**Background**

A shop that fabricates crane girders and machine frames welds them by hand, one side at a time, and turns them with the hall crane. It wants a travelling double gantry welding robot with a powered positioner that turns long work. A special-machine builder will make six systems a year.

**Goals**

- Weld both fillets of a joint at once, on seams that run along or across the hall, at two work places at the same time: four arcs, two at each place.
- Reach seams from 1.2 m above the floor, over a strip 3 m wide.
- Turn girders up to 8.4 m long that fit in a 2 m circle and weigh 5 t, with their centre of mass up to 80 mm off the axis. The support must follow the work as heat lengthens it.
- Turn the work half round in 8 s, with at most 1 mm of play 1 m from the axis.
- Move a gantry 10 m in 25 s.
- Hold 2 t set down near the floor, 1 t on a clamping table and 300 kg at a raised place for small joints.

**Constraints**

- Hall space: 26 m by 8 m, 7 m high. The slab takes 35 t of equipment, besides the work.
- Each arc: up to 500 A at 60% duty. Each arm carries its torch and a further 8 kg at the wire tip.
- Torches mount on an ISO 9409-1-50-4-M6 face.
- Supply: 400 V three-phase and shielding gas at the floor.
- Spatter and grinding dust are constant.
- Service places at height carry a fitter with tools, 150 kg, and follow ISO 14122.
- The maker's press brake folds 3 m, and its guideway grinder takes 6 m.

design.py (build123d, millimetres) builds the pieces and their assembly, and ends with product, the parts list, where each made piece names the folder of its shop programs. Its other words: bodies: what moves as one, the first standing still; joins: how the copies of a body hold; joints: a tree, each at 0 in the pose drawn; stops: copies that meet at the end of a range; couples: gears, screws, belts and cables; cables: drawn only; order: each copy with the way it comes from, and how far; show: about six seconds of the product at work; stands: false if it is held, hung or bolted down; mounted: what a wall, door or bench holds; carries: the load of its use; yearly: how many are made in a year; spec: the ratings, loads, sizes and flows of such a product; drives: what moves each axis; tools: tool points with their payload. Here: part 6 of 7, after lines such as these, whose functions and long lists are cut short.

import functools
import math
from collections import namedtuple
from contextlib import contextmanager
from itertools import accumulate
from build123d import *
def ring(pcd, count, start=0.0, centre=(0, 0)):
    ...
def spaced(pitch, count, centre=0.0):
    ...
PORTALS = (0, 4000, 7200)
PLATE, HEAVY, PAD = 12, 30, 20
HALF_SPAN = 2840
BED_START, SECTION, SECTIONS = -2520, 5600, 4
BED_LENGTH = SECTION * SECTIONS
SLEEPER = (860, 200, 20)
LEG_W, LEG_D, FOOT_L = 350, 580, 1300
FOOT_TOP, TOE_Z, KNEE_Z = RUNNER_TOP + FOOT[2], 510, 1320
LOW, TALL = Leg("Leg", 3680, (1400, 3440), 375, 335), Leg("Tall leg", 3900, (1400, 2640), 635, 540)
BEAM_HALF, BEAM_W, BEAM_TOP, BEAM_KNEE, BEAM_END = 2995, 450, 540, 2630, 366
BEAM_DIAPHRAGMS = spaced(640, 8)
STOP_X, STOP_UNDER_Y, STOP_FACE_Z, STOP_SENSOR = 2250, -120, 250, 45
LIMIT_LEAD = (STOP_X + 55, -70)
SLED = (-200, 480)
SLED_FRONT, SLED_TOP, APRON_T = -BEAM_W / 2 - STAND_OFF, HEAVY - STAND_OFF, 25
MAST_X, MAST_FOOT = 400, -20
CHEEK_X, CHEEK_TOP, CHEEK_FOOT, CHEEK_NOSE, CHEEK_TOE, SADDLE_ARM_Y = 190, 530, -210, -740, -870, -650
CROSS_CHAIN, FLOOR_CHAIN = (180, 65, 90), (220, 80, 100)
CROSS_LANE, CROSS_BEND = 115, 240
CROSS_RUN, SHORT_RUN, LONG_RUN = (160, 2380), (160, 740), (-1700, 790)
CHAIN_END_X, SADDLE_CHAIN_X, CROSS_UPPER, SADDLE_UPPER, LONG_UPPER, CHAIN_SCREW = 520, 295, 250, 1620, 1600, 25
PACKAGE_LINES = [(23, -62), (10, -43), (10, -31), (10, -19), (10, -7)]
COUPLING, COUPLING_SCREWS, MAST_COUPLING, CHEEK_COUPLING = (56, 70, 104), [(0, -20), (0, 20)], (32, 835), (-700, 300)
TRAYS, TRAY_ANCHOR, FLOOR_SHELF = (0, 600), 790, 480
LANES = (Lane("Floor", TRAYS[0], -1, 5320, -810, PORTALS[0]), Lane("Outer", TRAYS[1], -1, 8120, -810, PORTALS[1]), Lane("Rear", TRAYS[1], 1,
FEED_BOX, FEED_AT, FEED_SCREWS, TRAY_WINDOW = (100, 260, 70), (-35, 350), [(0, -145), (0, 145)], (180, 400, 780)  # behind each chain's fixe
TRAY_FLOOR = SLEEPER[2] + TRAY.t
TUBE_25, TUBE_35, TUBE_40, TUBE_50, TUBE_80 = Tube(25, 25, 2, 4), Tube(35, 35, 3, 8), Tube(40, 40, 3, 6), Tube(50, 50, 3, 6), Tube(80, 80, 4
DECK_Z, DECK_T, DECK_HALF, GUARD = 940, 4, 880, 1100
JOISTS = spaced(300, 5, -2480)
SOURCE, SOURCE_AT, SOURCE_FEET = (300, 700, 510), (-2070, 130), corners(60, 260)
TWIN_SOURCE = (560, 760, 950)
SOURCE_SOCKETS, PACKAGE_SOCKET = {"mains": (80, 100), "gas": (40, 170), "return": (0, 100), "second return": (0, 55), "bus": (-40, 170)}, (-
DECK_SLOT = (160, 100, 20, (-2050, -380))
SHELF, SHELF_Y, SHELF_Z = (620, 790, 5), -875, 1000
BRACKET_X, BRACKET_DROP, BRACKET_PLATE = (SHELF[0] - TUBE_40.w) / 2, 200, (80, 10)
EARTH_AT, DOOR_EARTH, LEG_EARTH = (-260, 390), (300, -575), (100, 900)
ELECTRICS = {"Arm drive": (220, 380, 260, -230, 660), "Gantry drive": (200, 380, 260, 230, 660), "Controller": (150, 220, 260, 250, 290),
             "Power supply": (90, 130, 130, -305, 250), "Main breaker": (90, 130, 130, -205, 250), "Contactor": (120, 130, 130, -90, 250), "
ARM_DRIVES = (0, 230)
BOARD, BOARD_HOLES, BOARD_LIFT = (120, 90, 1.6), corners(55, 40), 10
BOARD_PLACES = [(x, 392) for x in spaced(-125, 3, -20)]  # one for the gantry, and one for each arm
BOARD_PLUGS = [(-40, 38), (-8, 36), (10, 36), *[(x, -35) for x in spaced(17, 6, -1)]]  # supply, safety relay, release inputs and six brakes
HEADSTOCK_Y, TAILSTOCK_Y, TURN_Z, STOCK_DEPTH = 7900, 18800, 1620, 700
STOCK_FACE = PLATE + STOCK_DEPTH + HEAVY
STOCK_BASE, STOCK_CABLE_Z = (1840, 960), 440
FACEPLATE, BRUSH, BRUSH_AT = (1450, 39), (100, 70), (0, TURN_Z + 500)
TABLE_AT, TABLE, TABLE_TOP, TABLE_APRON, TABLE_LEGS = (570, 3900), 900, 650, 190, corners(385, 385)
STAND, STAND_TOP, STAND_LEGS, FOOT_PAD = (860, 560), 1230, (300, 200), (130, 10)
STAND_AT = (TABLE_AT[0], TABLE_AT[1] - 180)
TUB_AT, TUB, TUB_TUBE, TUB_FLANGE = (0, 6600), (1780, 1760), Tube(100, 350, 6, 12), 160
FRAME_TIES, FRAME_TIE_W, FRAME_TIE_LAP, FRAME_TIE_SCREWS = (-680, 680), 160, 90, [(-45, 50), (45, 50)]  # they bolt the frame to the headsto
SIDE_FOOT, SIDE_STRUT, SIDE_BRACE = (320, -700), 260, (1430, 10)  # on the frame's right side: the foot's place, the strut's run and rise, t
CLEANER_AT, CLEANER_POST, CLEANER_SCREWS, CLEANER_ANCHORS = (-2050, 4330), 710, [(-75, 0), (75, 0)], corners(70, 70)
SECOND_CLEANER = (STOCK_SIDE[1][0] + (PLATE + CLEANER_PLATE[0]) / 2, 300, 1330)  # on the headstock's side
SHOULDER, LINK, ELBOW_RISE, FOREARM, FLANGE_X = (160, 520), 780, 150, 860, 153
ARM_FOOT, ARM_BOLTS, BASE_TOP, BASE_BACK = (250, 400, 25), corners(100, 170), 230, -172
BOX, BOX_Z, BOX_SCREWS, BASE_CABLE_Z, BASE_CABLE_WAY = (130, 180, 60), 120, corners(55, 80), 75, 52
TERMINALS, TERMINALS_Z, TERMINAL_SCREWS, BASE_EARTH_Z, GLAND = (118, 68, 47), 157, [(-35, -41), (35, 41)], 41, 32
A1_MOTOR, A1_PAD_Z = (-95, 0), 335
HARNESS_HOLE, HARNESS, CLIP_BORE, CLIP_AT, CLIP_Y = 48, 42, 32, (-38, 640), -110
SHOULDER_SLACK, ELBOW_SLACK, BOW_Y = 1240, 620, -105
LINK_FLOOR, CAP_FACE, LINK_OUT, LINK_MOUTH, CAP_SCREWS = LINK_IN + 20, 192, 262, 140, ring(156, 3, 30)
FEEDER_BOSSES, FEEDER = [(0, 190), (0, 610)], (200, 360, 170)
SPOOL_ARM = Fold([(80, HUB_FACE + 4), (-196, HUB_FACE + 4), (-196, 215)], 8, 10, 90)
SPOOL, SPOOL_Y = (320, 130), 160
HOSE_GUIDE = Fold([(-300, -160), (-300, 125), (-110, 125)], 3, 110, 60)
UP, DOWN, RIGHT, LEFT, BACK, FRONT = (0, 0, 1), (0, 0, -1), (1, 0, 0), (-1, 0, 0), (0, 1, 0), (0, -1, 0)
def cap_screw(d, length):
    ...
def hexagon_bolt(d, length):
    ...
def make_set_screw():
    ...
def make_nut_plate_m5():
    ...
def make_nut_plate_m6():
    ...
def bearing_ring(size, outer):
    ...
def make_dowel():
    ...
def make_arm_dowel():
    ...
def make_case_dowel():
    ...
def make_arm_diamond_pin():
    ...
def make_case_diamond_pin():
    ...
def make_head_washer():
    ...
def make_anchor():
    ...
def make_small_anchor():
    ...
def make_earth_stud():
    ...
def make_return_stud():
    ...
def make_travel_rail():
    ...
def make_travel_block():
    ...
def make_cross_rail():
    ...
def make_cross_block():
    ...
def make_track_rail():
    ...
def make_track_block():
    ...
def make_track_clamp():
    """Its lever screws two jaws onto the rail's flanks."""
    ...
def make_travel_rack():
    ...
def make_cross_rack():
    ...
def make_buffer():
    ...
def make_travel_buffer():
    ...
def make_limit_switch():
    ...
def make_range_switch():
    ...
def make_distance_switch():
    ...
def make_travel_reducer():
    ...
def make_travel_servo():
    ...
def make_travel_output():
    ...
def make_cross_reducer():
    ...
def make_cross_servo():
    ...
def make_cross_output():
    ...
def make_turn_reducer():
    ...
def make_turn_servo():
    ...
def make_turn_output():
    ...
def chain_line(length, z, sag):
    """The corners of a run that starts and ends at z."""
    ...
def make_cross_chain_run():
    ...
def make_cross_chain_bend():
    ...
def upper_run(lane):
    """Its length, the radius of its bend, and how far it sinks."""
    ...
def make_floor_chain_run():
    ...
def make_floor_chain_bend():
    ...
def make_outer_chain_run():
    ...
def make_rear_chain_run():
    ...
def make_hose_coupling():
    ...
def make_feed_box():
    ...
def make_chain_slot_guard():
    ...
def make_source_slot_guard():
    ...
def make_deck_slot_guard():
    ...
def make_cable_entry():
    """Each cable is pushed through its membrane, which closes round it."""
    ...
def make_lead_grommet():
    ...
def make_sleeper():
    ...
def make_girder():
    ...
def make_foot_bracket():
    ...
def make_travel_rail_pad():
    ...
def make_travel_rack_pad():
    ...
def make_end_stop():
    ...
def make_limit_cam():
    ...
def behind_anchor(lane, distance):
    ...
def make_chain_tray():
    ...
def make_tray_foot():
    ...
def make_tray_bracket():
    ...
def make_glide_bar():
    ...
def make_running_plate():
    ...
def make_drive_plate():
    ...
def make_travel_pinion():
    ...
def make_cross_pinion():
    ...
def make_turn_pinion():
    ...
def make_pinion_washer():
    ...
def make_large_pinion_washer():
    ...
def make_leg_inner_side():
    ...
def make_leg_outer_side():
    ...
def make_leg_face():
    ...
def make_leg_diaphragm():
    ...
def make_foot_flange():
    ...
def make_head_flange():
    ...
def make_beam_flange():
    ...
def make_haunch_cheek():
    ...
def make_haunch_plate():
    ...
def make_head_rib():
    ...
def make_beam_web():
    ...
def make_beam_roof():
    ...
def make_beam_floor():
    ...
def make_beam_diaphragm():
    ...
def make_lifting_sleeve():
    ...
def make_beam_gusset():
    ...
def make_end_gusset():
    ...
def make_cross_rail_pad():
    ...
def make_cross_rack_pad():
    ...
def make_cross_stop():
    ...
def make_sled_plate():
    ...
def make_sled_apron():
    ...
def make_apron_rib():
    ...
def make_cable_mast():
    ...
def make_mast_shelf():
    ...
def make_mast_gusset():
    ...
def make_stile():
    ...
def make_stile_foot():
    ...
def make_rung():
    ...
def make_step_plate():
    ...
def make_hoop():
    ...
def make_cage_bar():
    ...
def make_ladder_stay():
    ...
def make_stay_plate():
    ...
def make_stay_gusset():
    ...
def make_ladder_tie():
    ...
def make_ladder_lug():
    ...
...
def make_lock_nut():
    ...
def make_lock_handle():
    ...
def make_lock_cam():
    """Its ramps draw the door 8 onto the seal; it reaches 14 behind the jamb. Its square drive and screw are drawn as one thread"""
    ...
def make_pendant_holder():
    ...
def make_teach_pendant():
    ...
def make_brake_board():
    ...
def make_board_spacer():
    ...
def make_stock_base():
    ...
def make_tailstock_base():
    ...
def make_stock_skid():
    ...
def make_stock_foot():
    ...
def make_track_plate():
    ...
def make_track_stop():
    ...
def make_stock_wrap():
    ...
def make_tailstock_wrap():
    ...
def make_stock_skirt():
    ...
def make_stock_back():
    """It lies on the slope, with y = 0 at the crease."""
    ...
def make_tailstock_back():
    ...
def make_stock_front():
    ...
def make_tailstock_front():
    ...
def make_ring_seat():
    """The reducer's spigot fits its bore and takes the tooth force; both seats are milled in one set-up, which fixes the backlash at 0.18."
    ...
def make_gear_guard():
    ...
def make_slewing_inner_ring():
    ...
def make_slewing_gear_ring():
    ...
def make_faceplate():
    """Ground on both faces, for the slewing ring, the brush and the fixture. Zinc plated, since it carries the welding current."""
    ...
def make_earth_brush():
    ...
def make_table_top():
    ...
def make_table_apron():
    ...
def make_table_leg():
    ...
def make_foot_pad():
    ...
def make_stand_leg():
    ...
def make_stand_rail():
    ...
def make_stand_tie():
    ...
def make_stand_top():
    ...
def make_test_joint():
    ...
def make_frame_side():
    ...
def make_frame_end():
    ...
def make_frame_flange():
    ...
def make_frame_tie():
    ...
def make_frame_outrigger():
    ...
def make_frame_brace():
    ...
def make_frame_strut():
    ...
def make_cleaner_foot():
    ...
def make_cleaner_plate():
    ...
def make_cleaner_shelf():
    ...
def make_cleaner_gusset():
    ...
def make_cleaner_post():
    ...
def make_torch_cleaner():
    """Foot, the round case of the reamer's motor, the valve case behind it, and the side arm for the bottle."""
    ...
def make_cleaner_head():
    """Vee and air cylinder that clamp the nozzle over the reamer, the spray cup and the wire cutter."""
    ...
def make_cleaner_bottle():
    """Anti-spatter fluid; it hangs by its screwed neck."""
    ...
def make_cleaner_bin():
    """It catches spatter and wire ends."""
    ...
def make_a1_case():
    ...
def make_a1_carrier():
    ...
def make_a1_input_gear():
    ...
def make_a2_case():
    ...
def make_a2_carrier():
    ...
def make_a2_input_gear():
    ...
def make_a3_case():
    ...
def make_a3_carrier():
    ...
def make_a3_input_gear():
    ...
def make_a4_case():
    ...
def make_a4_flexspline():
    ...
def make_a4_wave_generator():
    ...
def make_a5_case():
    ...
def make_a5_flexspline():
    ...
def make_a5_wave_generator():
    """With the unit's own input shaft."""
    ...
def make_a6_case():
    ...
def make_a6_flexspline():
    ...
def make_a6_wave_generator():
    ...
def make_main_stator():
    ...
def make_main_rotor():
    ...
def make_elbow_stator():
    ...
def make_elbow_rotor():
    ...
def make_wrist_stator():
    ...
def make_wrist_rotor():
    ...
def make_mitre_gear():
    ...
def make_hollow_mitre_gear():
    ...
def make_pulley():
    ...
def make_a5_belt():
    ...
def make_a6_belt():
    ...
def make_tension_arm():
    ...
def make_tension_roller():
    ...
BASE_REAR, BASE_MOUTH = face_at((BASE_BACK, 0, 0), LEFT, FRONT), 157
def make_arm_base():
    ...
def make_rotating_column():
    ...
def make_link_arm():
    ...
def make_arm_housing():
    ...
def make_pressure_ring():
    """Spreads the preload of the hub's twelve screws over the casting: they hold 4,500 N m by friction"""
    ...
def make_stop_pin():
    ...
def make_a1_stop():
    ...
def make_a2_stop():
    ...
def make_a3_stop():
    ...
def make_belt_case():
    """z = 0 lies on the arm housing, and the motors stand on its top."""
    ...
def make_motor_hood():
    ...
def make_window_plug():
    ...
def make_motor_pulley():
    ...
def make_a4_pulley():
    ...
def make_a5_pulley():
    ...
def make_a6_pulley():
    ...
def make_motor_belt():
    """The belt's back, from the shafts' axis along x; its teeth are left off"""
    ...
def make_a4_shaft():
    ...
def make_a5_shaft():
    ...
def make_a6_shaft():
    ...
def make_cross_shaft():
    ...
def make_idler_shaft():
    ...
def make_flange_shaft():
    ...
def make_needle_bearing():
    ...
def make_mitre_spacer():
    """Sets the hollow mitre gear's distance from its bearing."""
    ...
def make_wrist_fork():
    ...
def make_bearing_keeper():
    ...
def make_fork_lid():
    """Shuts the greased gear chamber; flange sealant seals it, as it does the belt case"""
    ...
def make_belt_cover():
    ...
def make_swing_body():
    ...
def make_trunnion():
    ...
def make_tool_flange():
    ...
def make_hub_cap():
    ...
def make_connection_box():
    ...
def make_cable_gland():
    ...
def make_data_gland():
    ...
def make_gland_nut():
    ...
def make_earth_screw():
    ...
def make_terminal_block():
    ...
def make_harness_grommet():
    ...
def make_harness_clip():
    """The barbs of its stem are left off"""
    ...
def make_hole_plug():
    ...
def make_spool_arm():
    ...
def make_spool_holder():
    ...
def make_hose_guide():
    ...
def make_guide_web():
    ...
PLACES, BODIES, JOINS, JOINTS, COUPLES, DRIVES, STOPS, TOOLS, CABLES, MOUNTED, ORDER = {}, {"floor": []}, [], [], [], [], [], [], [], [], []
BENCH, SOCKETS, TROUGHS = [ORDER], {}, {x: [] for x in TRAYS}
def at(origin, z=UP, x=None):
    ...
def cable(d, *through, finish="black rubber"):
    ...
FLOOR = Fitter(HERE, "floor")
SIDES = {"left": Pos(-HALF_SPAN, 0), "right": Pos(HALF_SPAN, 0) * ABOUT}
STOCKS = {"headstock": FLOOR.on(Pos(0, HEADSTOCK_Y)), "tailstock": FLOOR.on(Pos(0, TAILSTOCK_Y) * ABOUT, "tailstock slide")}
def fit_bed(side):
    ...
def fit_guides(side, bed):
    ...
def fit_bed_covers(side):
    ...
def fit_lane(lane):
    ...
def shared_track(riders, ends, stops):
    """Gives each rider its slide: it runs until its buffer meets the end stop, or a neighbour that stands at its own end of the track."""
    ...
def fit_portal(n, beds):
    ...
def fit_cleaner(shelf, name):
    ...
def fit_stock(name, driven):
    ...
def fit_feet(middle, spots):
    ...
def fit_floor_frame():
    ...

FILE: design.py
def fit_floor_gear():
    table, stand, cleaner = (FLOOR.on(Pos(*p)) for p in (TABLE_AT, STAND_AT, CLEANER_AT))
    pads = fit_feet(table, TABLE_LEGS)
    legs = [table.put("Table leg", Pos(*p, FOOT_PAD[1]), weld=pad) for p, pad in zip(TABLE_LEGS, pads)]
    top = table.put("Table top", Pos(0, 0, TABLE_TOP - PLATE), weld=legs)
    for turn in range(0, 360, 90):
        table.on(Rot(0, 0, turn)).put("Table apron", at((0, PLATE - TABLE / 2, TABLE_TOP - PLATE), FRONT), way=FRONT, weld=top)
    level = STAND_TOP - PAD - TUBE_80.h / 2
    with stand.aside("stand"):
        rails = stand.put("Stand rail", *[at((40 - STAND[0] / 2, y, level), RIGHT) for y in (-STAND_LEGS[1], STAND_LEGS[1])])
        stand.put("Stand tie", *[at((x, TUBE_80.w / 2 - STAND_LEGS[1], level), BACK) for x in (-STAND_LEGS[0], STAND_LEGS[0])], weld=rails)
        for side, rail in zip((-1, 1), rails):
            stand.put("Stand leg", *[Pos(x, side * STAND_LEGS[1], TABLE_TOP) for x in (-STAND_LEGS[0], STAND_LEGS[0])], way=DOWN, weld=rail, rests=top)
        deck = stand.put("Stand top", Pos(0, 0, STAND_TOP - PAD), weld=rails)
        stand.put("Return stud", at((STAND_LEGS[0], STAND[1] / 2, STAND_TOP - PAD / 2), BACK), way=BACK, weld=deck)
    stand.put("Test joint", Pos(0, 0, STAND_TOP), rests=deck)
    MOUNTED.append(foot := cleaner.put("Cleaner foot"))
    cleaner.put("Anchor", *[Pos(*p) for p in CLEANER_ANCHORS])
    head = cleaner.on(Pos(0, 0, SLEEPER[2] + CLEANER_POST))
    head.put("Cleaner plate", weld=cleaner.put("Cleaner post", Pos(0, 0, SLEEPER[2]), weld=foot))
    fit_cleaner(head, "cleaner")


# Cables and hoses; ties and the chains' relief combs are left off

EARTH, SIGNAL = "#8cb41e plastic", "grey plastic"


def strand(way, k, count, radius):
    """The points of the k-th cable in a round bundle that follows the way."""
    last = Vector(way[0][2])
    shift, points = Plane((0, 0, 0), z_dir=last).from_local_coords(ring(2 * radius, count)[k]), []
    for body, point, heading in way:
        if (axis := last.cross(Vector(heading))).length > 1e-6:
            shift = shift.rotate(Axis((0, 0, 0), axis), last.get_angle(Vector(heading)))
        points.append([body, [round(v, 1) for v in Vector(point) + shift], heading])
        last = Vector(heading)
    return points


def backward(way):
    return [[body, point, [-v for v in heading]] for body, point, heading in way[::-1]]


def plug(wall, name, x, row=0):
    """Out of a unit's plug row, and down in front of it."""
    _, h, depth, middle, level = ELECTRICS[name]
    return [wall.via((middle + x, level + 25 + row - h / 2, depth + 15), UP), wall.via((middle + x, level - 60 - h / 2, 370), FRONT)]


def board_plug(board, k):
    return board.via((*BOARD_PLUGS[k], BOARD_LIFT + BOARD[2]), UP)


def through_chain(start, chain, y, length, radius, sag=0):
    """Round the travelling bend, and back to the chain's moving end."""
    middle = chain[1] / 2
    line = [Vector(x, y, z) for x, z in chain_line(length, 2 * radius - middle, sag)[::-1]]
    way = [start.via((length, y, middle), RIGHT), start.via((length + radius - middle, y, radius), UP), start.via(line[0], LEFT)]
    for before, corner, after in zip(line, line[1:], line[2:]):
        way += [start.via(corner + (other - corner).normalized() * 2 * chain[2], (other - corner) * side) for other, side in ((before, -1), (after, 1))]
    return [*way, start.via((20, y, line[-1].Z), LEFT)]


def to_carriage(beam, carriage, k, y):
    """Up through the beam's roof, along the chain, and down the carriage or into its coupling; y is the place across the chain."""
    (x, _), lane = (LONG_RUN, CROSS_LANE) if k == 4 else (CROSS_RUN, -CROSS_LANE)
    inside, coupling = min(lane, 0) + y, SOCKETS.get(f"coupling {k} {y}")
    way = [beam.via((x - 480, inside / 2, 400), RIGHT)] if coupling else [beam.via((x - 120, inside, 270), LEFT), beam.via((x - 290, inside, 425), UP)]
    way.append(beam.via((x - 20, lane + y, BEAM_TOP + CROSS_CHAIN[1] / 2), RIGHT))
    if k == 2:
        way += through_chain(carriage.on(Pos(SADDLE_CHAIN_X, lane, BEAM_TOP)), CROSS_CHAIN, y, SADDLE_UPPER, CROSS_BEND)
        over, down = (160 - y, -380, 990), [(110 - y, -860, 450), (280 - y, -990, -200)]
    else:
        way += through_chain(carriage.on(Pos(CHAIN_END_X, lane, BEAM_TOP)), CROSS_CHAIN, y, LONG_UPPER if k == 4 else CROSS_UPPER, CROSS_BEND)
        over, down = (MAST_X - y - 30, -310, 1100), [(MAST_X - 0.9 * y, depth, z) for depth, z in ((-400, 990), (-360, 700), (-360, MAST_FOOT - 40))]
    return [*way, carriage.via(over, FRONT), *(coupling or [carriage.via(p, DOWN) for p in down])]


def into_the_leg(right):
    """From under the cabinet's shelf, round its bracket to the leg's window; +x points to the middle of the portal."""
    return [right.via((0, -SHELF_Y, SHELF_Z - 20), DOWN), right.via((BRACKET_X, 830, 790), RIGHT), right.via((480, 450, 820), FRONT)]


def up_the_leg(foot, leg):
    """In at the window, and up into the beam."""
    return [foot.via((LEG_W / 2, 0, 950), LEFT), foot.via((0, 0, KNEE_Z), UP), foot.via((0, 0, leg.seat + 60), UP), foot.via((400, 0, leg.seat + 300), RIGHT)]


def along_the_beam(beam, x0, x1):
    """Through the diaphragms, over the lifting sleeves."""
    return [beam.via((x, 0, 405), RIGHT if x1 > x0 else LEFT) for x in sorted(BEAM_DIAPHRAGMS[1:-1], reverse=x1 < x0) if min(x0, x1) < x < max(x0, x1)]


def from_the_floor(portal, lane, x):
    """From the chain's fixed end to under the cabinet; x is the place across the chain."""
    middle, heading = HALF_SPAN + lane.x, (0, lane.way, 0)
    start = portal.on(at((middle, lane.end, TRAY_FLOOR), UP, heading))
    return [FLOOR.via((middle + x, lane.anchor, TRAY_FLOOR + FLOOR_CHAIN[1] / 2), heading), *through_chain(start, FLOOR_CHAIN, -lane.way * x, *upper_run(lane)),
            portal.via((middle + x, -FOOT_L / 2 - 70, FLOOR_SHELF + 140), UP), portal.via((HALF_SPAN + x / 2, SHELF_Y - 40, SHELF_Z + 20), UP)]


def from_the_feed(portal, lane, x):
    outlet = FLOOR.via((HALF_SPAN + lane.x + x, behind_anchor(lane, FEED_AT[1] - FEED_BOX[1] / 2), TRAY_FLOOR + FLOOR_CHAIN[1] / 2), (0, lane.way, 0))
    return [outlet, *from_the_floor(portal, lane, x)]


def under_the_bed(portal, lane, x):
    """Out of the chain, down through the tray's window and across to the floor between the beds."""
    y = behind_anchor(lane, 740 + x)
    return [*backward(from_the_floor(portal, lane, x)), FLOOR.via((HALF_SPAN + lane.x + x, behind_anchor(lane, 590), TRAY_FLOOR + 15), (0, -6 * lane.way, -1)),
            FLOOR.via((HALF_SPAN + lane.x - 100, y, 10), LEFT), FLOOR.via((HALF_SPAN - 600, y, 10), LEFT)]


STOCK_LEADS = [(u, v) for v in spaced(36, 5) for u in spaced(36, 3)]  # places in the bundle


def into_headstock(k, heading):
    """Round to the low window in its back."""
    stock, (u, v) = STOCKS["headstock"], STOCK_LEADS[k]
    return [stock.via((1200 + v, -260 - 250 * heading[1], 51 + u), heading), stock.via((FRAME_TIES[1], v - 260, 200 + u), LEFT), stock.via((400, v - 260, 210 + u), LEFT), stock.via((v, 0, STOCK_CABLE_Z + u), BACK)]


def into_tailstock(k):
    """By a loop on the floor, which pays out as it is pushed along its track."""
    stock, (u, v) = STOCKS["tailstock"], STOCK_LEADS[k]
    floor = stock.on(body=FLOOR.body)
    return [floor.via((u - 1200, -700, 15), FRONT), floor.via((-600, u - 1300, 15), RIGHT), stock.via((-u, -700, 15), BACK), stock.via((v, 0, STOCK_CABLE_Z + u), BACK)]


def to_brush(name, k, heading=None):
    stock, (u, v) = STOCKS[name], STOCK_LEADS[k]
    way = into_headstock(k, heading) if name == "headstock" else into_tailstock(k)
    return [*way, stock.via((350 + u, 380 - v, TURN_Z), UP), stock.via((u, STOCK_FACE - HEAVY - 50, BRUSH_AT[1] + v + 18), BACK)]


def wire_cabinet(portal, wall, door, n, arms):
    lane, right = LANES[n - 1], portal.on(SIDES["right"])
    link = lambda d, a, b, **words: cable(d, a, *backward([b]), **words)
    terminal = lambda name, x, row=0: plug(wall, name, x, row)[0]
    cable(29, *from_the_feed(portal, lane, -68), *SOCKETS[f"isolator {n} in"])
    cable(29, terminal("Main breaker", -15), *SOCKETS[f"isolator {n} out"])
    for x in (10, 20, 30):  # single cores of 25 square mm
        for source, load, shift in (("Main breaker", "Contactor", 50), ("Contactor", "Branch fuses", 85)):
            cable(10, terminal(source, x), wall.via((ELECTRICS[source][3] + x + 35, 190 + x, 185), RIGHT), *backward([terminal(load, x - shift)]))
    link(10, terminal("Main breaker", -35), terminal("Power supply", -25))
    drives = [("Gantry drive", -80, 4), *[("Arm drive", x - 90, 6) for x in ARM_DRIVES[:arms]]]
    controls = [[terminal("Power supply", -5)], [terminal("Contactor", 0)]]
    for k, ((name, x, brakes), place) in enumerate(zip(drives, BOARD_PLACES)):
        board = wall.on(Pos(*place))
        link(12, terminal("Branch fuses", 14 * k - 35), terminal(name, x))
        link(6, terminal("Power supply", 5 + 8 * k), board_plug(board, 0), finish=SIGNAL)
        controls += [[terminal(name, x + 20)], *([board_plug(board, j), board.via((*BOARD_PLUGS[j], 270), UP)] for j in (1, 2))]
        for i in range(brakes):
            cable(5, board_plug(board, i + 3), *backward(plug(wall, name, x + 35 + 8 * i)), finish=SIGNAL)
    for k, end in enumerate(controls):
        cable(6, terminal("Controller", 8 * k - 60, 9), *backward(end), finish=SIGNAL)
    cable(5, terminal("Power supply", 30), wall.via((100, 430, 350), RIGHT), *SOCKETS[f"fan {n}"], finish=SIGNAL)
    cable(10, *from_the_feed(portal, lane, -5), *backward(plug(wall, "Controller", 50)), finish=SIGNAL)
    cable(8, *plug(wall, "Controller", 60), portal.via((HALF_SPAN + 65, SHELF_Y - 40, SHELF_Z - 20), DOWN), portal.via((HALF_SPAN + 300, SHELF_Y - 150, 720), (4, -1, -1)), *SOCKETS[f"pendant {n}"])
    stud = wall.via((*EARTH_AT, 20), UP)
    link(7, stud, terminal("Main breaker", 0), finish=EARTH)
    cable(7, stud, wall.via((-230, 390, 330), (1, 0, 3)), wall.via((60, 200, 410), RIGHT), door.via((*DOOR_EARTH, -22), UP), finish=EARTH)
    cable(7, stud, wall.via((-230, 200, 330), FRONT), *into_the_leg(right), up_the_leg(right, LOW)[0], right.via((PLATE - LEG_W / 2 + 20, *LEG_EARTH), LEFT), finish=EARTH)


def wire_source(portal, beam, leg, wall, n, k, riser):
    """Mains, gas, welding returns and fieldbus of an arm's source. Gives the way of its lines toward the carriage."""
    lane, twin = LANES[n - 1], k == 4
    if twin:
        left = portal.on(SIDES["left"])
        socket = lambda y, z: left.via((TWIN_SOURCE[0] / 2 + 25, SHELF_Y + y, SHELF_Z + SHELF[2] + z), RIGHT)
        package, trunk = (strand(up_the_leg(left, leg), j, 2, 42) for j in (0, 1))
        trunk += backward(strand(along_the_beam(beam, BEAM_HALF, -BEAM_HALF), 3, 4, 75))
    else:
        socket = lambda x, z: beam.via((SOURCE_AT[0] + x, SOURCE_AT[1] - SOURCE[1] / 2 - 25, DECK_Z + z), FRONT)
        trunk, package = ([beam.via((DECK_SLOT[3][0] + x, DECK_SLOT[3][1], DECK_Z), DOWN), beam.via((DECK_SLOT[3][0] + x, x, BEAM_TOP), DOWN)] for x in (40, -40))
        if leg is LOW:  # a sled stops short of the platform, so these may hang over its edge
            package = [beam.via((JOISTS[-1], -420, DECK_Z + 90), RIGHT), beam.via((-1740, -210, DECK_Z - 120), DOWN), beam.via((-1820, -50, BEAM_TOP), DOWN)]
        trunk += backward(strand(along_the_beam(beam, BEAM_HALF, -1700), 1, 4, 75))
        package += strand(along_the_beam(beam, -1700, -700), 1, 4, 35)
    starts = {"mains": (18, plug(wall, "Branch fuses", 30 + 25 * twin) + riser()), "bus": (8, plug(wall, "Controller", -12 + 44 * twin) + riser()),
              "gas": (12, from_the_feed(portal, lane, -40 + 14 * twin)[:-1] + riser()[1:])}
    for j, name in enumerate(("return", "second return")):
        way = under_the_bed(portal, lane, 62 + 19 * j - 38 * twin)[1:] + to_brush("headstock", 2 * k + 2 + j, BACK if n == 1 else FRONT)
        starts[name] = 18, backward(way) + riser()[1:]
    for j, (name, (d, start)) in enumerate(starts.items()):
        cable(d, *start, *backward([socket(*SOURCE_SOCKETS[name]), *strand(trunk, j, len(starts), 16)]))
    return [socket(*PACKAGE_SOCKET), *package]


def into_the_box(base, side):
    """Through a gland of the arm's connection box, to the terminal strip."""
    x = BASE_BACK - BOX[2] / 2
    return [*(base.via((x, side * y, BASE_CABLE_Z), (0, -side, 0)) for y in (150, BOX[0] / 2)), base.via((x + 10, 0, TERMINALS_Z - TERMINALS[1] / 2), (0, -side, 3))]


def wire_portal(portal, beam, leg, wall, door, n, carriages):
    right, left = (portal.on(SIDES[side]) for side in ("right", "left"))
    climb = into_the_leg(right) + up_the_leg(right, leg)
    slots = ((k, count, radius) for count, radius in ((7, 28), (14, 56)) for k in range(count))
    riser = lambda: strand(climb, *next(slots))
    wire_cabinet(portal, wall, door, n, len(carriages))
    for k, side in enumerate(SIDES):
        for d, source, end in ((14, plug(wall, "Gantry drive", 20 * k), f"travel {n} {side} pinion"), (5, plug(wall, "Controller", 8 * k), f"travel {n} {side} limit")):
            across = along_the_beam(beam, BEAM_HALF, -BEAM_HALF) + backward(up_the_leg(left, leg)[1:])
            cable(d, *source, *(riser() + strand(across, d % 2, 2, 20) if side == "left" else strand(climb[:4], d % 2, 3, 11)), *SOCKETS[end])
    if n < len(PORTALS):
        cable(5, *plug(wall, "Controller", -22), *strand(climb[:4], 2, 3, 11), *SOCKETS[f"portal {n} distance"])
    for k, end in enumerate((-1, 1)):
        out = [beam.via((end * LIMIT_LEAD[0], LIMIT_LEAD[1], z), DOWN) for z in (80, 20)] + [beam.via((end * (LIMIT_LEAD[0] + 5), SLED_FRONT - 15, z), UP) for z in (20, STOP_FACE_Z + 25) if leg is TALL]
        cable(5, *plug(wall, "Controller", 16 + 8 * k), *riser(), *along_the_beam(beam, BEAM_HALF, end * STOP_X), *out, *SOCKETS[f"cross {n} limit {end}"])
    for i, (k, (carriage, links)) in enumerate(carriages.items()):
        run, base = along_the_beam(beam, BEAM_HALF, -1000 if k == 4 else 700), links[0]
        feed = lambda j, y: riser() + strand(run, j + 4 * i, 8, 42) + to_carriage(beam, carriage, k, y)
        side, lines = round(base.way(BACK)[0]), wire_source(portal, beam, leg, wall, n, k, riser)
        for j, (d, y) in enumerate(PACKAGE_LINES):
            cable(d, *(strand(lines, j - 1, 4, 17) if j else lines), *to_carriage(beam, carriage, k, y))
        drop = (330, -990, -200) if k == 2 else (MAST_X + MAST_COUPLING[0], -390, MAST_FOOT - 40)
        cable(48, *backward(SOCKETS[f"package {k}"]), carriage.via(drop, DOWN), *hose_package(links[2], side))
        to_motor = [*feed(0, 51)[:-2], carriage.via((40, CHEEK_NOSE - 70, 600), DOWN), carriage.via((0, CHEEK_NOSE + 20, 505), BACK)] if k == 2 else feed(0, 51)
        cable(14, *plug(wall, "Gantry drive", 45 + 20 * i), *to_motor, *SOCKETS[f"cross {k} pinion"])
        behind = [carriage.via((SLED[1] + 60, 60, -250), BACK)] * (side < 0)
        past_the_box = [base.via((BASE_BACK - BOX[2] - 60, side * y, BASE_CABLE_Z - 45), (0, -side, 0)) for y in (100, -150)]
        cable(25, *plug(wall, "Arm drive", ARM_DRIVES[i] + 40), *feed(1, 14), *behind, *into_the_box(base, side), finish="grey rubber")
        cable(12, *plug(wall, "Arm drive", ARM_DRIVES[i] + 70), *feed(2, 35), *behind, *past_the_box, *into_the_box(base, -side), finish="grey rubber")
        if k == 3:
            cable(5, *plug(wall, "Controller", -22), *feed(3, 64), *SOCKETS["carriage distance"])
        wire_arm(links, k)
    if n == 1:
        wire_floor(portal, wall)


def hose_package(link, side):
    """The loop that ends in the back of the wire feeder: under the shoulder, or from the feeder's own side."""
    under = [link.via((-335, 240, 660), (3, -5, 7)), link.via((-245, 65, 780), FRONT), link.via((-240, -110, 670), (-1, -5, -6)), link.via((-285, -260, 460), (0, -3, -4))]
    beside = [link.via((-60, -560, 480), LEFT), link.via((-330, -480, 400), (-1, 2, -1))]
    return [*(under if side > 0 else beside), link.via((-FEEDER[0] / 2, -LINK_OUT - 75, 310), RIGHT)]


def bowed(way, length):
    """The points that way(bow) gives for the least bow with which a lead has this length."""
    taut = lambda points: sum(math.dist(a[1], b[1]) for a, b in zip(points, points[1:]))
    return next(points for points in map(way, range(0, length, 5)) if taut(points) >= length)


def wire_arm(links, k):
    base, column, link, housing, _, _, flange = links
    rear, feeder_y, (x, z) = base.on(Location(BASE_REAR)), -LINK_OUT - 90, HOSE_GUIDE.path[1]
    strip = TERMINALS_Z - TERMINALS[1] / 2
    hollow = [base.via((BASE_BACK + 15, 0, BASE_CABLE_Z), RIGHT), base.via((-100, 0, BASE_CABLE_Z), RIGHT), base.via((0, 0, 180), UP), column.via((0, 0, A1_PAD_Z + 10), UP)]
    neck = [hollow[-1], column.via((-5, 0, SHOULDER[1] + 40), UP), column.via((60, -60, SHOULDER[1] + 170), (2, -1, 2))]
    clip, tail = link.via((CLIP_AT[0], CLIP_Y, CLIP_AT[1]), (-1, 0, 1)), housing.on(Pos(0, BOW_Y) * Rot(0, -110, 0))
    shoulder = bowed(lambda bow: [*neck, link.via((bow, BOW_Y, 370), UP), clip], SHOULDER_SLACK)
    elbow = bowed(lambda bow: [clip, link.via((-105, BOW_Y, 655), (-3, 0, -1)), tail.via((-60, 0, bow), (1, 0, 2)), tail.via((30, 0, bow + 35), (3, 0, -1)), SOCKETS[f"arm {k} A5"][0]], ELBOW_SLACK)
    trunk = hollow + shoulder[1:] + elbow[1:-1]
    ways = ([column.via((-10, -80, 440), FRONT)], [column.via((30, 130, 395), BACK)], [housing.via((-250, -20, -20), (1, 1, 0)), housing.via((-85, 160, -175), (3, 1, 0))],
            [], [], [housing.via((-302, -125, 150), UP)])
    for i, (way, across) in enumerate(zip(ways, spaced(15, len(ways)))):
        start = rear.via((across, strip, TERMINALS[2] - 7), FRONT)
        onward = strand(trunk, i - 2, 4, 9)[len(hollow):] if i > 1 else []
        cable(13 if i < 3 else 11, start, *strand(hollow, i, 6, 14), *onward, *way, *SOCKETS[f"arm {k} A{i + 1}"])
    cable(4, rear.via((0, BASE_EARTH_Z, 5), UP), rear.via((50, strip, 12), BACK), finish=EARTH)
    cable(34, link.via((0, feeder_y, 615), UP), link.via((-60, -385, 1080), (1, 1, 5)), housing.via((-400, -285, 495), (-1, 3, 0)), housing.via((-445, -150, 280), (0, 1, -3)),
          housing.via((-455, -80, 60), (0, 1, -2)), housing.via((-410, 25, -25), (1, 1, 0)), housing.via((x - 22, 115, 60), UP), housing.via((x - 22, 115, 165), UP),
          housing.via((x + HOSE_GUIDE.r, 115, ELBOW_RISE + z + 20), RIGHT), housing.via((650, 130, ELBOW_RISE + 90), RIGHT), flange.via((FLANGE_X + 70, 18, 0), (1, -1, 0)))
    cable(10, column.via((SPOOL_ARM.path[-1][0] - 54, SPOOL_Y - SPOOL[0] / 2, SHOULDER[1]), FRONT), column.via((-260, -300, 425), (3, -3, -1)),
          link.via((-90, -LINK_OUT - 55, 100), (3, 0, 1)), link.via((0, -LINK_OUT - 50, 220), UP))


def wire_floor(portal, wall):
    """The headstock's motor and the torch cleaners hang on the first portal's chain; stand and tailstock are joined to the headstock's brush."""
    lane, headstock = LANES[0], STOCKS["headstock"]
    cable(16, *plug(wall, "Gantry drive", 65), *under_the_bed(portal, lane, 43), *into_headstock(12, BACK), *SOCKETS["headstock pinion"])
    cable(8, *plug(wall, "Controller", 40), *under_the_bed(portal, lane, 20), FLOOR.via((TUB_AT[0] + TUB[0] / 2 + 200, TUB_AT[1] - TUB[1] / 2 - 120, 4), LEFT),
          FLOOR.via((CLEANER_AT[0], CLEANER_AT[1] + 500, 4), FRONT), FLOOR.via((CLEANER_AT[0], CLEANER_AT[1] + 210, 500), UP), *SOCKETS["cleaner"])
    cable(8, *plug(wall, "Controller", -32), *under_the_bed(portal, lane, 29), headstock.via((1400, 100, 4), BACK), headstock.via((SECOND_CLEANER[0] + 60, SECOND_CLEANER[1] + 210, 300), UP),
          headstock.via((SECOND_CLEANER[0], SECOND_CLEANER[1] + 210, SECOND_CLEANER[2] - 50), UP), *SOCKETS["second cleaner"])
    stand = FLOOR.on(Pos(STAND_AT[0] + STAND_LEGS[0], STAND_AT[1] + STAND[1] / 2))
    for k, x in enumerate((-15, 15)):
        cable(30, stand.via((x, 26, STAND_TOP - PAD / 2), BACK), stand.via((x, 400, TABLE_TOP), DOWN), stand.via((x + 200, 900, 15), BACK),
              FLOOR.via((TUB[0] / 2 + SIDE_FOOT[0] + 130 + x, TUB_AT[1] + SIDE_FOOT[1], 15), BACK), *to_brush("headstock", k, BACK))
        cable(30, *backward(to_brush("tailstock", k + 6)), *to_brush("headstock", k + 2, FRONT))


def fit_all():
    beds = {side: fit_bed(side) for side in SIDES}
    for lane in LANES:
        fit_lane(lane)
    beds = {side: fit_guides(side, bed) for side, bed in beds.items()}
    fit_stock("headstock", True)
    fit_stock("tailstock", False)
    fit_floor_frame()
    fit_floor_gear()
    shared_track([fit_portal(n, beds) for n in range(1, len(PORTALS) + 1)], (BED_START, BED_START + BED_LENGTH), beds["right"].stops)
    for side in SIDES:
        fit_bed_covers(side)


def copies(piece, shape):
    return [place * shape for place in PLACES[piece]]


if __name__ == "__main__":
    fit_all()
    assembly = Compound(children=[
        *copies("Sleeper", make_sleeper()),  # Sleeper
        *copies("Girder", make_girder()),  # Girder
        *copies("Travel rail pad", make_travel_rail_pad()),  # Travel rail pad
        *copies("Foot bracket", make_foot_bracket()),  # Foot bracket
        *copies("Travel rack pad", make_travel_rack_pad()),  # Travel rack pad
        *copies("End stop", make_end_stop()),  # End stop
        *copies("Limit cam", make_limit_cam()),  # Limit cam
        *copies("Anchor", make_anchor()),  # Anchor
        *copies("Tray foot", make_tray_foot()),  # Tray foot
        *copies("Chain tray", make_chain_tray()),  # Chain tray
        *copies("Tray bracket", make_tray_bracket()),  # Tray bracket
        *copies("Nut plate M6", make_nut_plate_m6()),  # Nut plate M6
        *copies("Glide bar", make_glide_bar()),  # Glide bar
        *copies("Floor chain run", make_floor_chain_run()),  # Floor chain run
        *copies("Screw M6x16", cap_screw(6, 16)),  # Screw M6x16
        *copies("Feed box", make_feed_box()),  # Feed box
        *copies("Outer chain run", make_outer_chain_run()),  # Outer chain run

        *copies("Rear chain run", make_rear_chain_run()),  # Rear chain run
        *copies("Travel block", make_travel_block()),  # Travel block
        *copies("Travel rail", make_travel_rail()),  # Travel rail
        *copies("Screw M12x35", cap_screw(12, 35)),  # Screw M12x35
        *copies("Travel rack", make_travel_rack()),  # Travel rack
        *copies("Screw M8x55", cap_screw(8, 55)),  # Screw M8x55
        *copies("Stock foot", make_stock_foot()),  # Stock foot
        *copies("Stock skid", make_stock_skid()),  # Stock skid
        *copies("Stock base", make_stock_base()),  # Stock base
        *copies("Stock wrap", make_stock_wrap()),  # Stock wrap
        *copies("Stock skirt", make_stock_skirt()),  # Stock skirt
        *copies("Stock back", make_stock_back()),  # Stock back
        *copies("Stock front", make_stock_front()),  # Stock front
        *copies("Gear guard", make_gear_guard()),  # Gear guard
        *copies("Ring seat", make_ring_seat()),  # Ring seat
        *copies("Screw M16x55", cap_screw(16, 55)),  # Screw M16x55
        *copies("Slewing inner ring", make_slewing_inner_ring()),  # Slewing inner ring
        *copies("Slewing gear ring", make_slewing_gear_ring()),  # Slewing gear ring
        *copies("Screw M16x70", cap_screw(16, 70)),  # Screw M16x70
        *copies("Turn reducer", make_turn_reducer()),  # Turn reducer
        *copies("Turn servo", make_turn_servo()),  # Turn servo
        *copies("Turn output", make_turn_output()),  # Turn output
        *copies("Screw M12x40", cap_screw(12, 40)),  # Screw M12x40
        *copies("Turn pinion", make_turn_pinion()),  # Turn pinion
        *copies("Large pinion washer", make_large_pinion_washer()),  # Large pinion washer
        *copies("Screw M10x25", cap_screw(10, 25)),  # Screw M10x25
        *copies("Cleaner shelf", make_cleaner_shelf()),  # Cleaner shelf
        *copies("Cleaner gusset", make_cleaner_gusset()),  # Cleaner gusset
        *copies("Torch cleaner", make_torch_cleaner()),  # Torch cleaner
        *copies("Screw M8x20", cap_screw(8, 20)),  # Screw M8x20
        *copies("Cleaner bottle", make_cleaner_bottle()),  # Cleaner bottle
        *copies("Cleaner bin", make_cleaner_bin()),  # Cleaner bin
        *copies("Screw M6x12", cap_screw(6, 12)),  # Screw M6x12
        *copies("Cleaner head", make_cleaner_head()),  # Cleaner head
        *copies("Screw M6x20", cap_screw(6, 20)),  # Screw M6x20
        *copies("Faceplate", make_faceplate()),  # Faceplate
        *copies("Earth brush", make_earth_brush()),  # Earth brush
        *copies("Screw M8x25", cap_screw(8, 25)),  # Screw M8x25
        *copies("Track plate", make_track_plate()),  # Track plate
        *copies("Track stop", make_track_stop()),  # Track stop
        *copies("Track block", make_track_block()),  # Track block
        *copies("Track rail", make_track_rail()),  # Track rail
        *copies("Track clamp", make_track_clamp()),  # Track clamp
        *copies("Tailstock base", make_tailstock_base()),  # Tailstock base
        *copies("Screw M10x35", cap_screw(10, 35)),  # Screw M10x35
        *copies("Tailstock wrap", make_tailstock_wrap()),  # Tailstock wrap
        *copies("Tailstock back", make_tailstock_back()),  # Tailstock back
        *copies("Tailstock front", make_tailstock_front()),  # Tailstock front
        *copies("Foot pad", make_foot_pad()),  # Foot pad
        *copies("Small anchor", make_small_anchor()),  # Small anchor
        *copies("Frame end", make_frame_end()),  # Frame end
        *copies("Frame side", make_frame_side()),  # Frame side
        *copies("Frame flange", make_frame_flange()),  # Frame flange
        *copies("Frame outrigger", make_frame_outrigger()),  # Frame outrigger
        *copies("Frame strut", make_frame_strut()),  # Frame strut
        *copies("Frame brace", make_frame_brace()),  # Frame brace
        *copies("Frame tie", make_frame_tie()),  # Frame tie
        *copies("Screw M16x40", cap_screw(16, 40)),  # Screw M16x40
        *copies("Table leg", make_table_leg()),  # Table leg
        *copies("Table top", make_table_top()),  # Table top
        *copies("Table apron", make_table_apron()),  # Table apron
        *copies("Stand rail", make_stand_rail()),  # Stand rail
        *copies("Stand tie", make_stand_tie()),  # Stand tie
        *copies("Stand leg", make_stand_leg()),  # Stand leg
        *copies("Stand top", make_stand_top()),  # Stand top
        *copies("Return stud", make_return_stud()),  # Return stud
        *copies("Test joint", make_test_joint()),  # Test joint
        *copies("Cleaner foot", make_cleaner_foot()),  # Cleaner foot
        *copies("Cleaner post", make_cleaner_post()),  # Cleaner post
        *copies("Cleaner plate", make_cleaner_plate()),  # Cleaner plate
        *copies("Running plate", make_running_plate()),  # Running plate
        *copies("Drive plate", make_drive_plate()),  # Drive plate
        *copies("Travel reducer", make_travel_reducer()),  # Travel reducer
        *copies("Travel servo", make_travel_servo()),  # Travel servo
        *copies("Travel output", make_travel_output()),  # Travel output
        *copies("Travel pinion", make_travel_pinion()),  # Travel pinion
        *copies("Pinion washer", make_pinion_washer()),  # Pinion washer
        *copies("Screw M10x55", cap_screw(10, 55)),  # Screw M10x55
        *copies("Travel buffer", make_travel_buffer()),  # Travel buffer
        *copies("Limit switch", make_limit_switch()),  # Limit switch
        *copies("Leg outer side", make_leg_outer_side()),  # Leg outer side
        *copies("Earth stud", make_earth_stud()),  # Earth stud
        *copies("Leg diaphragm", make_leg_diaphragm()),  # Leg diaphragm
        *copies("Leg face", make_leg_face()),  # Leg face
        *copies("Leg inner side", make_leg_inner_side()),  # Leg inner side
        *copies("Foot flange", make_foot_flange()),  # Foot flange
        *copies("Haunch cheek", make_haunch_cheek()),  # Haunch cheek
        *copies("Haunch plate", make_haunch_plate()),  # Haunch plate
        *copies("Head flange", make_head_flange()),  # Head flange
        *copies("Head rib", make_head_rib()),  # Head rib
        *copies("Distance switch", make_distance_switch()),  # Distance switch
        *copies("Beam web", make_beam_web()),  # Beam web
        *copies("Beam floor", make_beam_floor()),  # Beam floor
        *copies("Lifting sleeve", make_lifting_sleeve()),  # Lifting sleeve
        *copies("Beam diaphragm", make_beam_diaphragm()),  # Beam diaphragm
        *copies("Beam roof", make_beam_roof()),  # Beam roof
        *copies("Beam flange", make_beam_flange()),  # Beam flange
        *copies("Beam gusset", make_beam_gusset()),  # Beam gusset
        *copies("End gusset", make_end_gusset()),  # End gusset
        *copies("Cross rail pad", make_cross_rail_pad()),  # Cross rail pad
        *copies("Cross rack pad", make_cross_rack_pad()),  # Cross rack pad
        *copies("Cross stop", make_cross_stop()),  # Cross stop
        *copies("Buffer", make_buffer()),  # Buffer
        *copies("Range switch", make_range_switch()),  # Range switch
        *copies("Lead grommet", make_lead_grommet()),  # Lead grommet
        *copies("Chain slot guard", make_chain_slot_guard()),  # Chain slot guard
        *copies("Source slot guard", make_source_slot_guard()),  # Source slot guard
        *copies("Cross block", make_cross_block()),  # Cross block
        *copies("Cross rail", make_cross_rail()),  # Cross rail
        *copies("Screw M8x30", cap_screw(8, 30)),  # Screw M8x30
        *copies("Cross rack", make_cross_rack()),  # Cross rack
        *copies("Screw M6x40", cap_screw(6, 40)),  # Screw M6x40
        *copies("Bolt M16x70", hexagon_bolt(16, 70)),  # Bolt M16x70
        *copies("Head washer", make_head_washer()),  # Head washer
        *copies("Bolt M24x60", hexagon_bolt(24, 60)),  # Bolt M24x60
        *copies("Dowel", make_dowel()),  # Dowel
        *copies("Joist", make_joist()),  # Joist
        *copies("End joist", make_end_joist()),  # End joist
        *copies("Nogging", make_nogging()),  # Nogging
        *copies("Ladder lug", make_ladder_lug()),  # Ladder lug
        *copies("Deck", make_deck()),  # Deck
        *copies("Platform post", make_platform_post()),  # Platform post
        *copies("Platform gusset", make_platform_gusset()),  # Platform gusset
        *copies("Platform foot", make_platform_foot()),  # Platform foot
        *copies("Guard post", make_guard_post()),  # Guard post
        *copies("Baluster", make_baluster()),  # Baluster
        *copies("Side rail", make_side_rail()),  # Side rail
        *copies("End rail", make_end_rail()),  # End rail
        *copies("Gate rail", make_gate_rail()),  # Gate rail
        *copies("Bolt M12x35", hexagon_bolt(12, 35)),  # Bolt M12x35
        *copies("Deck slot guard", make_deck_slot_guard()),  # Deck slot guard
        *copies("Welding source", make_welding_source()),  # Welding source
        *copies("Screw M8x16", cap_screw(8, 16)),  # Screw M8x16
        *copies("Stile", make_stile()),  # Stile
        *copies("Rung", make_rung()),  # Rung
        *copies("Step plate", make_step_plate()),  # Step plate
        *copies("Ladder tie", make_ladder_tie()),  # Ladder tie
        *copies("Hoop", make_hoop()),  # Hoop
        *copies("Cage bar", make_cage_bar()),  # Cage bar
        *copies("Ladder stay", make_ladder_stay()),  # Ladder stay
        *copies("Stay gusset", make_stay_gusset()),  # Stay gusset
        *copies("Stay plate", make_stay_plate()),  # Stay plate
        *copies("Stile foot", make_stile_foot()),  # Stile foot
        *copies("Screw M12x25", cap_screw(12, 25)),  # Screw M12x25
        *copies("Bracket front", make_bracket_front()),  # Bracket front
        *copies("Bracket rail", make_bracket_rail()),  # Bracket rail
        *copies("Bracket plate", make_bracket_plate()),  # Bracket plate
        *copies("Bracket post", make_bracket_post()),  # Bracket post
        *copies("Bracket tie", make_bracket_tie()),  # Bracket tie
        *copies("Bracket strut", make_bracket_strut()),  # Bracket strut
        *copies("Bracket upright", make_bracket_upright()),  # Bracket upright
        *copies("Shelf", make_shelf()),  # Shelf
        *copies("Chain shelf", make_chain_shelf()),  # Chain shelf
        *copies("Floor chain bend", make_floor_chain_bend()),  # Floor chain bend
        *copies("Tall cabinet shell", make_tall_cabinet_shell()),  # Tall cabinet shell
        *copies("Nut plate M5", make_nut_plate_m5()),  # Nut plate M5
        *copies("Cabinet floor", make_cabinet_floor()),  # Cabinet floor
        *copies("Backplane", make_backplane()),  # Backplane
        *copies("Cabinet sill", make_cabinet_sill()),  # Cabinet sill
        *copies("Cabinet plinth", make_cabinet_plinth()),  # Cabinet plinth
        *copies("Isolator bracket", make_isolator_bracket()),  # Isolator bracket
        *copies("Cabinet hood", make_cabinet_hood()),  # Cabinet hood
        *copies("Cabinet roof", make_cabinet_roof()),  # Cabinet roof
        *copies("Cabinet lintel", make_cabinet_lintel()),  # Cabinet lintel
        *copies("Hinge pin", make_hinge_pin()),  # Hinge pin
        *copies("Cable entry", make_cable_entry()),  # Cable entry
        *copies("Arm drive", make_arm_drive()),  # Arm drive
        *copies("Screw M5x8", cap_screw(5, 8)),  # Screw M5x8
        *copies("Gantry drive", make_gantry_drive()),  # Gantry drive
        *copies("Controller", make_controller()),  # Controller
        *copies("Power supply", make_power_supply()),  # Power supply
        *copies("Main breaker", make_main_breaker()),  # Main breaker
        *copies("Contactor", make_contactor()),  # Contactor
        *copies("Branch fuses", make_branch_fuses()),  # Branch fuses
        *copies("Board spacer", make_board_spacer()),  # Board spacer
        *copies("Brake board", make_brake_board()),  # Brake board
        *copies("Screw M3x6", cap_screw(3, 6)),  # Screw M3x6
        *copies("Isolator block", make_isolator_block()),  # Isolator block
        *copies("Cabinet fan", make_cabinet_fan()),  # Cabinet fan
        *copies("Screw M5x10", cap_screw(5, 10)),  # Screw M5x10
        *copies("Tall cabinet door", make_tall_cabinet_door()),  # Tall cabinet door
        *copies("Hinge eye", make_hinge_eye()),  # Hinge eye
        *copies("Tall cabinet seal", make_tall_cabinet_seal()),  # Tall cabinet seal
        *copies("Isolator", make_isolator()),  # Isolator
        *copies("Isolator knob", make_isolator_knob()),  # Isolator knob
        *copies("Isolator nut", make_isolator_nut()),  # Isolator nut
        *copies("Lock barrel", make_lock_barrel()),  # Lock barrel
        *copies("Lock handle", make_lock_handle()),  # Lock handle
        *copies("Lock nut", make_lock_nut()),  # Lock nut
        *copies("Lock cam", make_lock_cam()),  # Lock cam
        *copies("Outlet filter", make_outlet_filter()),  # Outlet filter
        *copies("Tall cabinet panel", make_tall_cabinet_panel()),  # Tall cabinet panel
        *copies("Vent filter", make_vent_filter()),  # Vent filter
        *copies("Pendant holder", make_pendant_holder()),  # Pendant holder
        *copies("Teach pendant", make_teach_pendant()),  # Teach pendant
        *copies("Sled plate", make_sled_plate()),  # Sled plate
        *copies("Cross reducer", make_cross_reducer()),  # Cross reducer
        *copies("Cross servo", make_cross_servo()),  # Cross servo
        *copies("Cross output", make_cross_output()),  # Cross output
        *copies("Cross pinion", make_cross_pinion()),  # Cross pinion
        *copies("Screw M10x45", cap_screw(10, 45)),  # Screw M10x45
        *copies("Screw M8x40", cap_screw(8, 40)),  # Screw M8x40
        *copies("Sled apron", make_sled_apron()),  # Sled apron
        *copies("Apron rib", make_apron_rib()),  # Apron rib
        *copies("Screw M8x35", cap_screw(8, 35)),  # Screw M8x35
        *copies("Screw M12x45", cap_screw(12, 45)),  # Screw M12x45
        *copies("Cross chain run", make_cross_chain_run()),  # Cross chain run
        *copies("Cable mast", make_cable_mast()),  # Cable mast
        *copies("Mast shelf", make_mast_shelf()),  # Mast shelf
        *copies("Mast gusset", make_mast_gusset()),  # Mast gusset
        *copies("Cross chain bend", make_cross_chain_bend()),  # Cross chain bend
        *copies("Hose coupling", make_hose_coupling()),  # Hose coupling
        *copies("Arm base", make_arm_base()),  # Arm base
        *copies("Arm dowel", make_arm_dowel()),  # Arm dowel
        *copies("Arm diamond pin", make_arm_diamond_pin()),  # Arm diamond pin
        *copies("A1 case", make_a1_case()),  # A1 case
        *copies("A1 carrier", make_a1_carrier()),  # A1 carrier
        *copies("A1 stop", make_a1_stop()),  # A1 stop
        *copies("Screw M10x50", cap_screw(10, 50)),  # Screw M10x50
        *copies("Screw M10x40", cap_screw(10, 40)),  # Screw M10x40
        *copies("Rotating column", make_rotating_column()),  # Rotating column
        *copies("Harness grommet", make_harness_grommet()),  # Harness grommet
        *copies("Stop pin", make_stop_pin()),  # Stop pin
        *copies("Screw M12x85", cap_screw(12, 85)),  # Screw M12x85
        *copies("A1 input gear", make_a1_input_gear()),  # A1 input gear
        *copies("Main stator", make_main_stator()),  # Main stator
        *copies("Main rotor", make_main_rotor()),  # Main rotor
        *copies("A2 case", make_a2_case()),  # A2 case
        *copies("A2 carrier", make_a2_carrier()),  # A2 carrier
        *copies("A2 stop", make_a2_stop()),  # A2 stop
        *copies("A2 input gear", make_a2_input_gear()),  # A2 input gear
        *copies("Link arm", make_link_arm()),  # Link arm
        *copies("Harness clip", make_harness_clip()),  # Harness clip
        *copies("Hole plug", make_hole_plug()),  # Hole plug
        *copies("Pressure ring", make_pressure_ring()),  # Pressure ring
        *copies("Arm housing", make_arm_housing()),  # Arm housing
        *copies("A3 case", make_a3_case()),  # A3 case
        *copies("A3 carrier", make_a3_carrier()),  # A3 carrier
        *copies("A3 stop", make_a3_stop()),  # A3 stop
        *copies("A3 input gear", make_a3_input_gear()),  # A3 input gear
        *copies("Elbow stator", make_elbow_stator()),  # Elbow stator
        *copies("Elbow rotor", make_elbow_rotor()),  # Elbow rotor
        *copies("Bearing 6806 outer", bearing_ring("6806", True)),  # Bearing 6806 outer
        *copies("Bearing 6806 inner", bearing_ring("6806", False)),  # Bearing 6806 inner
        *copies("Case dowel", make_case_dowel()),  # Case dowel
        *copies("Case diamond pin", make_case_diamond_pin()),  # Case diamond pin
        *copies("Wrist fork", make_wrist_fork()),  # Wrist fork
        *copies("Bearing 6803 outer", bearing_ring("6803", True)),  # Bearing 6803 outer
        *copies("Bearing 6803 inner", bearing_ring("6803", False)),  # Bearing 6803 inner
        *copies("Bearing 6800 outer", bearing_ring("6800", True)),  # Bearing 6800 outer
        *copies("Bearing 6800 inner", bearing_ring("6800", False)),  # Bearing 6800 inner
        *copies("A4 case", make_a4_case()),  # A4 case
        *copies("A4 flexspline", make_a4_flexspline()),  # A4 flexspline
        *copies("A4 wave generator", make_a4_wave_generator()),  # A4 wave generator
        *copies("Screw M6x30", cap_screw(6, 30)),  # Screw M6x30
        *copies("Mitre spacer", make_mitre_spacer()),  # Mitre spacer
        *copies("Cross shaft", make_cross_shaft()),  # Cross shaft
        *copies("Bearing 3200 outer", bearing_ring("3200", True)),  # Bearing 3200 outer
        *copies("Bearing 3200 inner", bearing_ring("3200", False)),  # Bearing 3200 inner
        *copies("Bearing keeper", make_bearing_keeper()),  # Bearing keeper
        *copies("Screw M4x8", cap_screw(4, 8)),  # Screw M4x8
        *copies("Mitre gear", make_mitre_gear()),  # Mitre gear
        *copies("Set screw", make_set_screw()),  # Set screw
        *copies("Hollow mitre gear", make_hollow_mitre_gear()),  # Hollow mitre gear
        *copies("A4 shaft", make_a4_shaft()),  # A4 shaft
        *copies("A5 shaft", make_a5_shaft()),  # A5 shaft
        *copies("Needle bearing", make_needle_bearing()),  # Needle bearing
        *copies("A6 shaft", make_a6_shaft()),  # A6 shaft
        *copies("Swing body", make_swing_body()),  # Swing body
        *copies("A5 case", make_a5_case()),  # A5 case
        *copies("A5 flexspline", make_a5_flexspline()),  # A5 flexspline
        *copies("A5 wave generator", make_a5_wave_generator()),  # A5 wave generator
        *copies("Screw M5x20", cap_screw(5, 20)),  # Screw M5x20
        *copies("Bearing 6808 outer", bearing_ring("6808", True)),  # Bearing 6808 outer
        *copies("Bearing 6808 inner", bearing_ring("6808", False)),  # Bearing 6808 inner
        *copies("Flange shaft", make_flange_shaft()),  # Flange shaft
        *copies("Bearing 6204 outer", bearing_ring("6204", True)),  # Bearing 6204 outer
        *copies("Bearing 6204 inner", bearing_ring("6204", False)),  # Bearing 6204 inner
        *copies("A6 case", make_a6_case()),  # A6 case
        *copies("A6 flexspline", make_a6_flexspline()),  # A6 flexspline
        *copies("A6 wave generator", make_a6_wave_generator()),  # A6 wave generator
        *copies("Screw M5x16", cap_screw(5, 16)),  # Screw M5x16
        *copies("Tool flange", make_tool_flange()),  # Tool flange
        *copies("Screw M4x16", cap_screw(4, 16)),  # Screw M4x16
        *copies("Idler shaft", make_idler_shaft()),  # Idler shaft
        *copies("Trunnion", make_trunnion()),  # Trunnion
        *copies("Pulley", make_pulley()),  # Pulley
        *copies("A5 belt", make_a5_belt()),  # A5 belt
        *copies("Tension arm", make_tension_arm()),  # Tension arm
        *copies("Tension roller", make_tension_roller()),  # Tension roller
        *copies("Screw M5x12", cap_screw(5, 12)),  # Screw M5x12
        *copies("Belt cover", make_belt_cover()),  # Belt cover
        *copies("Screw M4x25", cap_screw(4, 25)),  # Screw M4x25
        *copies("A6 belt", make_a6_belt()),  # A6 belt
        *copies("Fork lid", make_fork_lid()),  # Fork lid
        *copies("Screw M4x10", cap_screw(4, 10)),  # Screw M4x10
        *copies("Screw M6x25", cap_screw(6, 25)),  # Screw M6x25
        *copies("A4 pulley", make_a4_pulley()),  # A4 pulley
        *copies("A5 pulley", make_a5_pulley()),  # A5 pulley
        *copies("A6 pulley", make_a6_pulley()),  # A6 pulley
        *copies("Belt case", make_belt_case()),  # Belt case
        *copies("Motor belt", make_motor_belt()),  # Motor belt
        *copies("Screw M6x50", cap_screw(6, 50)),  # Screw M6x50
        *copies("Wrist stator", make_wrist_stator()),  # Wrist stator
        *copies("Wrist rotor", make_wrist_rotor()),  # Wrist rotor
        *copies("Motor pulley", make_motor_pulley()),  # Motor pulley
        *copies("Window plug", make_window_plug()),  # Window plug
        *copies("Motor hood", make_motor_hood()),  # Motor hood
        *copies("Guide web", make_guide_web()),  # Guide web
        *copies("Hose guide", make_hose_guide()),  # Hose guide
        *copies("Screw M6x14", cap_screw(6, 14)),  # Screw M6x14
        *copies("Hub cap", make_hub_cap()),  # Hub cap
        *copies("Terminal block", make_terminal_block()),  # Terminal block
        *copies("Earth screw", make_earth_screw()),  # Earth screw
        *copies("Connection box", make_connection_box()),  # Connection box
        *copies("Cable gland", make_cable_gland()),  # Cable gland
        *copies("Gland nut", make_gland_nut()),  # Gland nut
        *copies("Data gland", make_data_gland()),  # Data gland
        *copies("Screw M4x12", cap_screw(4, 12)),  # Screw M4x12
        *copies("Spool arm", make_spool_arm()),  # Spool arm
        *copies("Spool holder", make_spool_holder()),  # Spool holder
        *copies("Screw M16x50", cap_screw(16, 50)),  # Screw M16x50
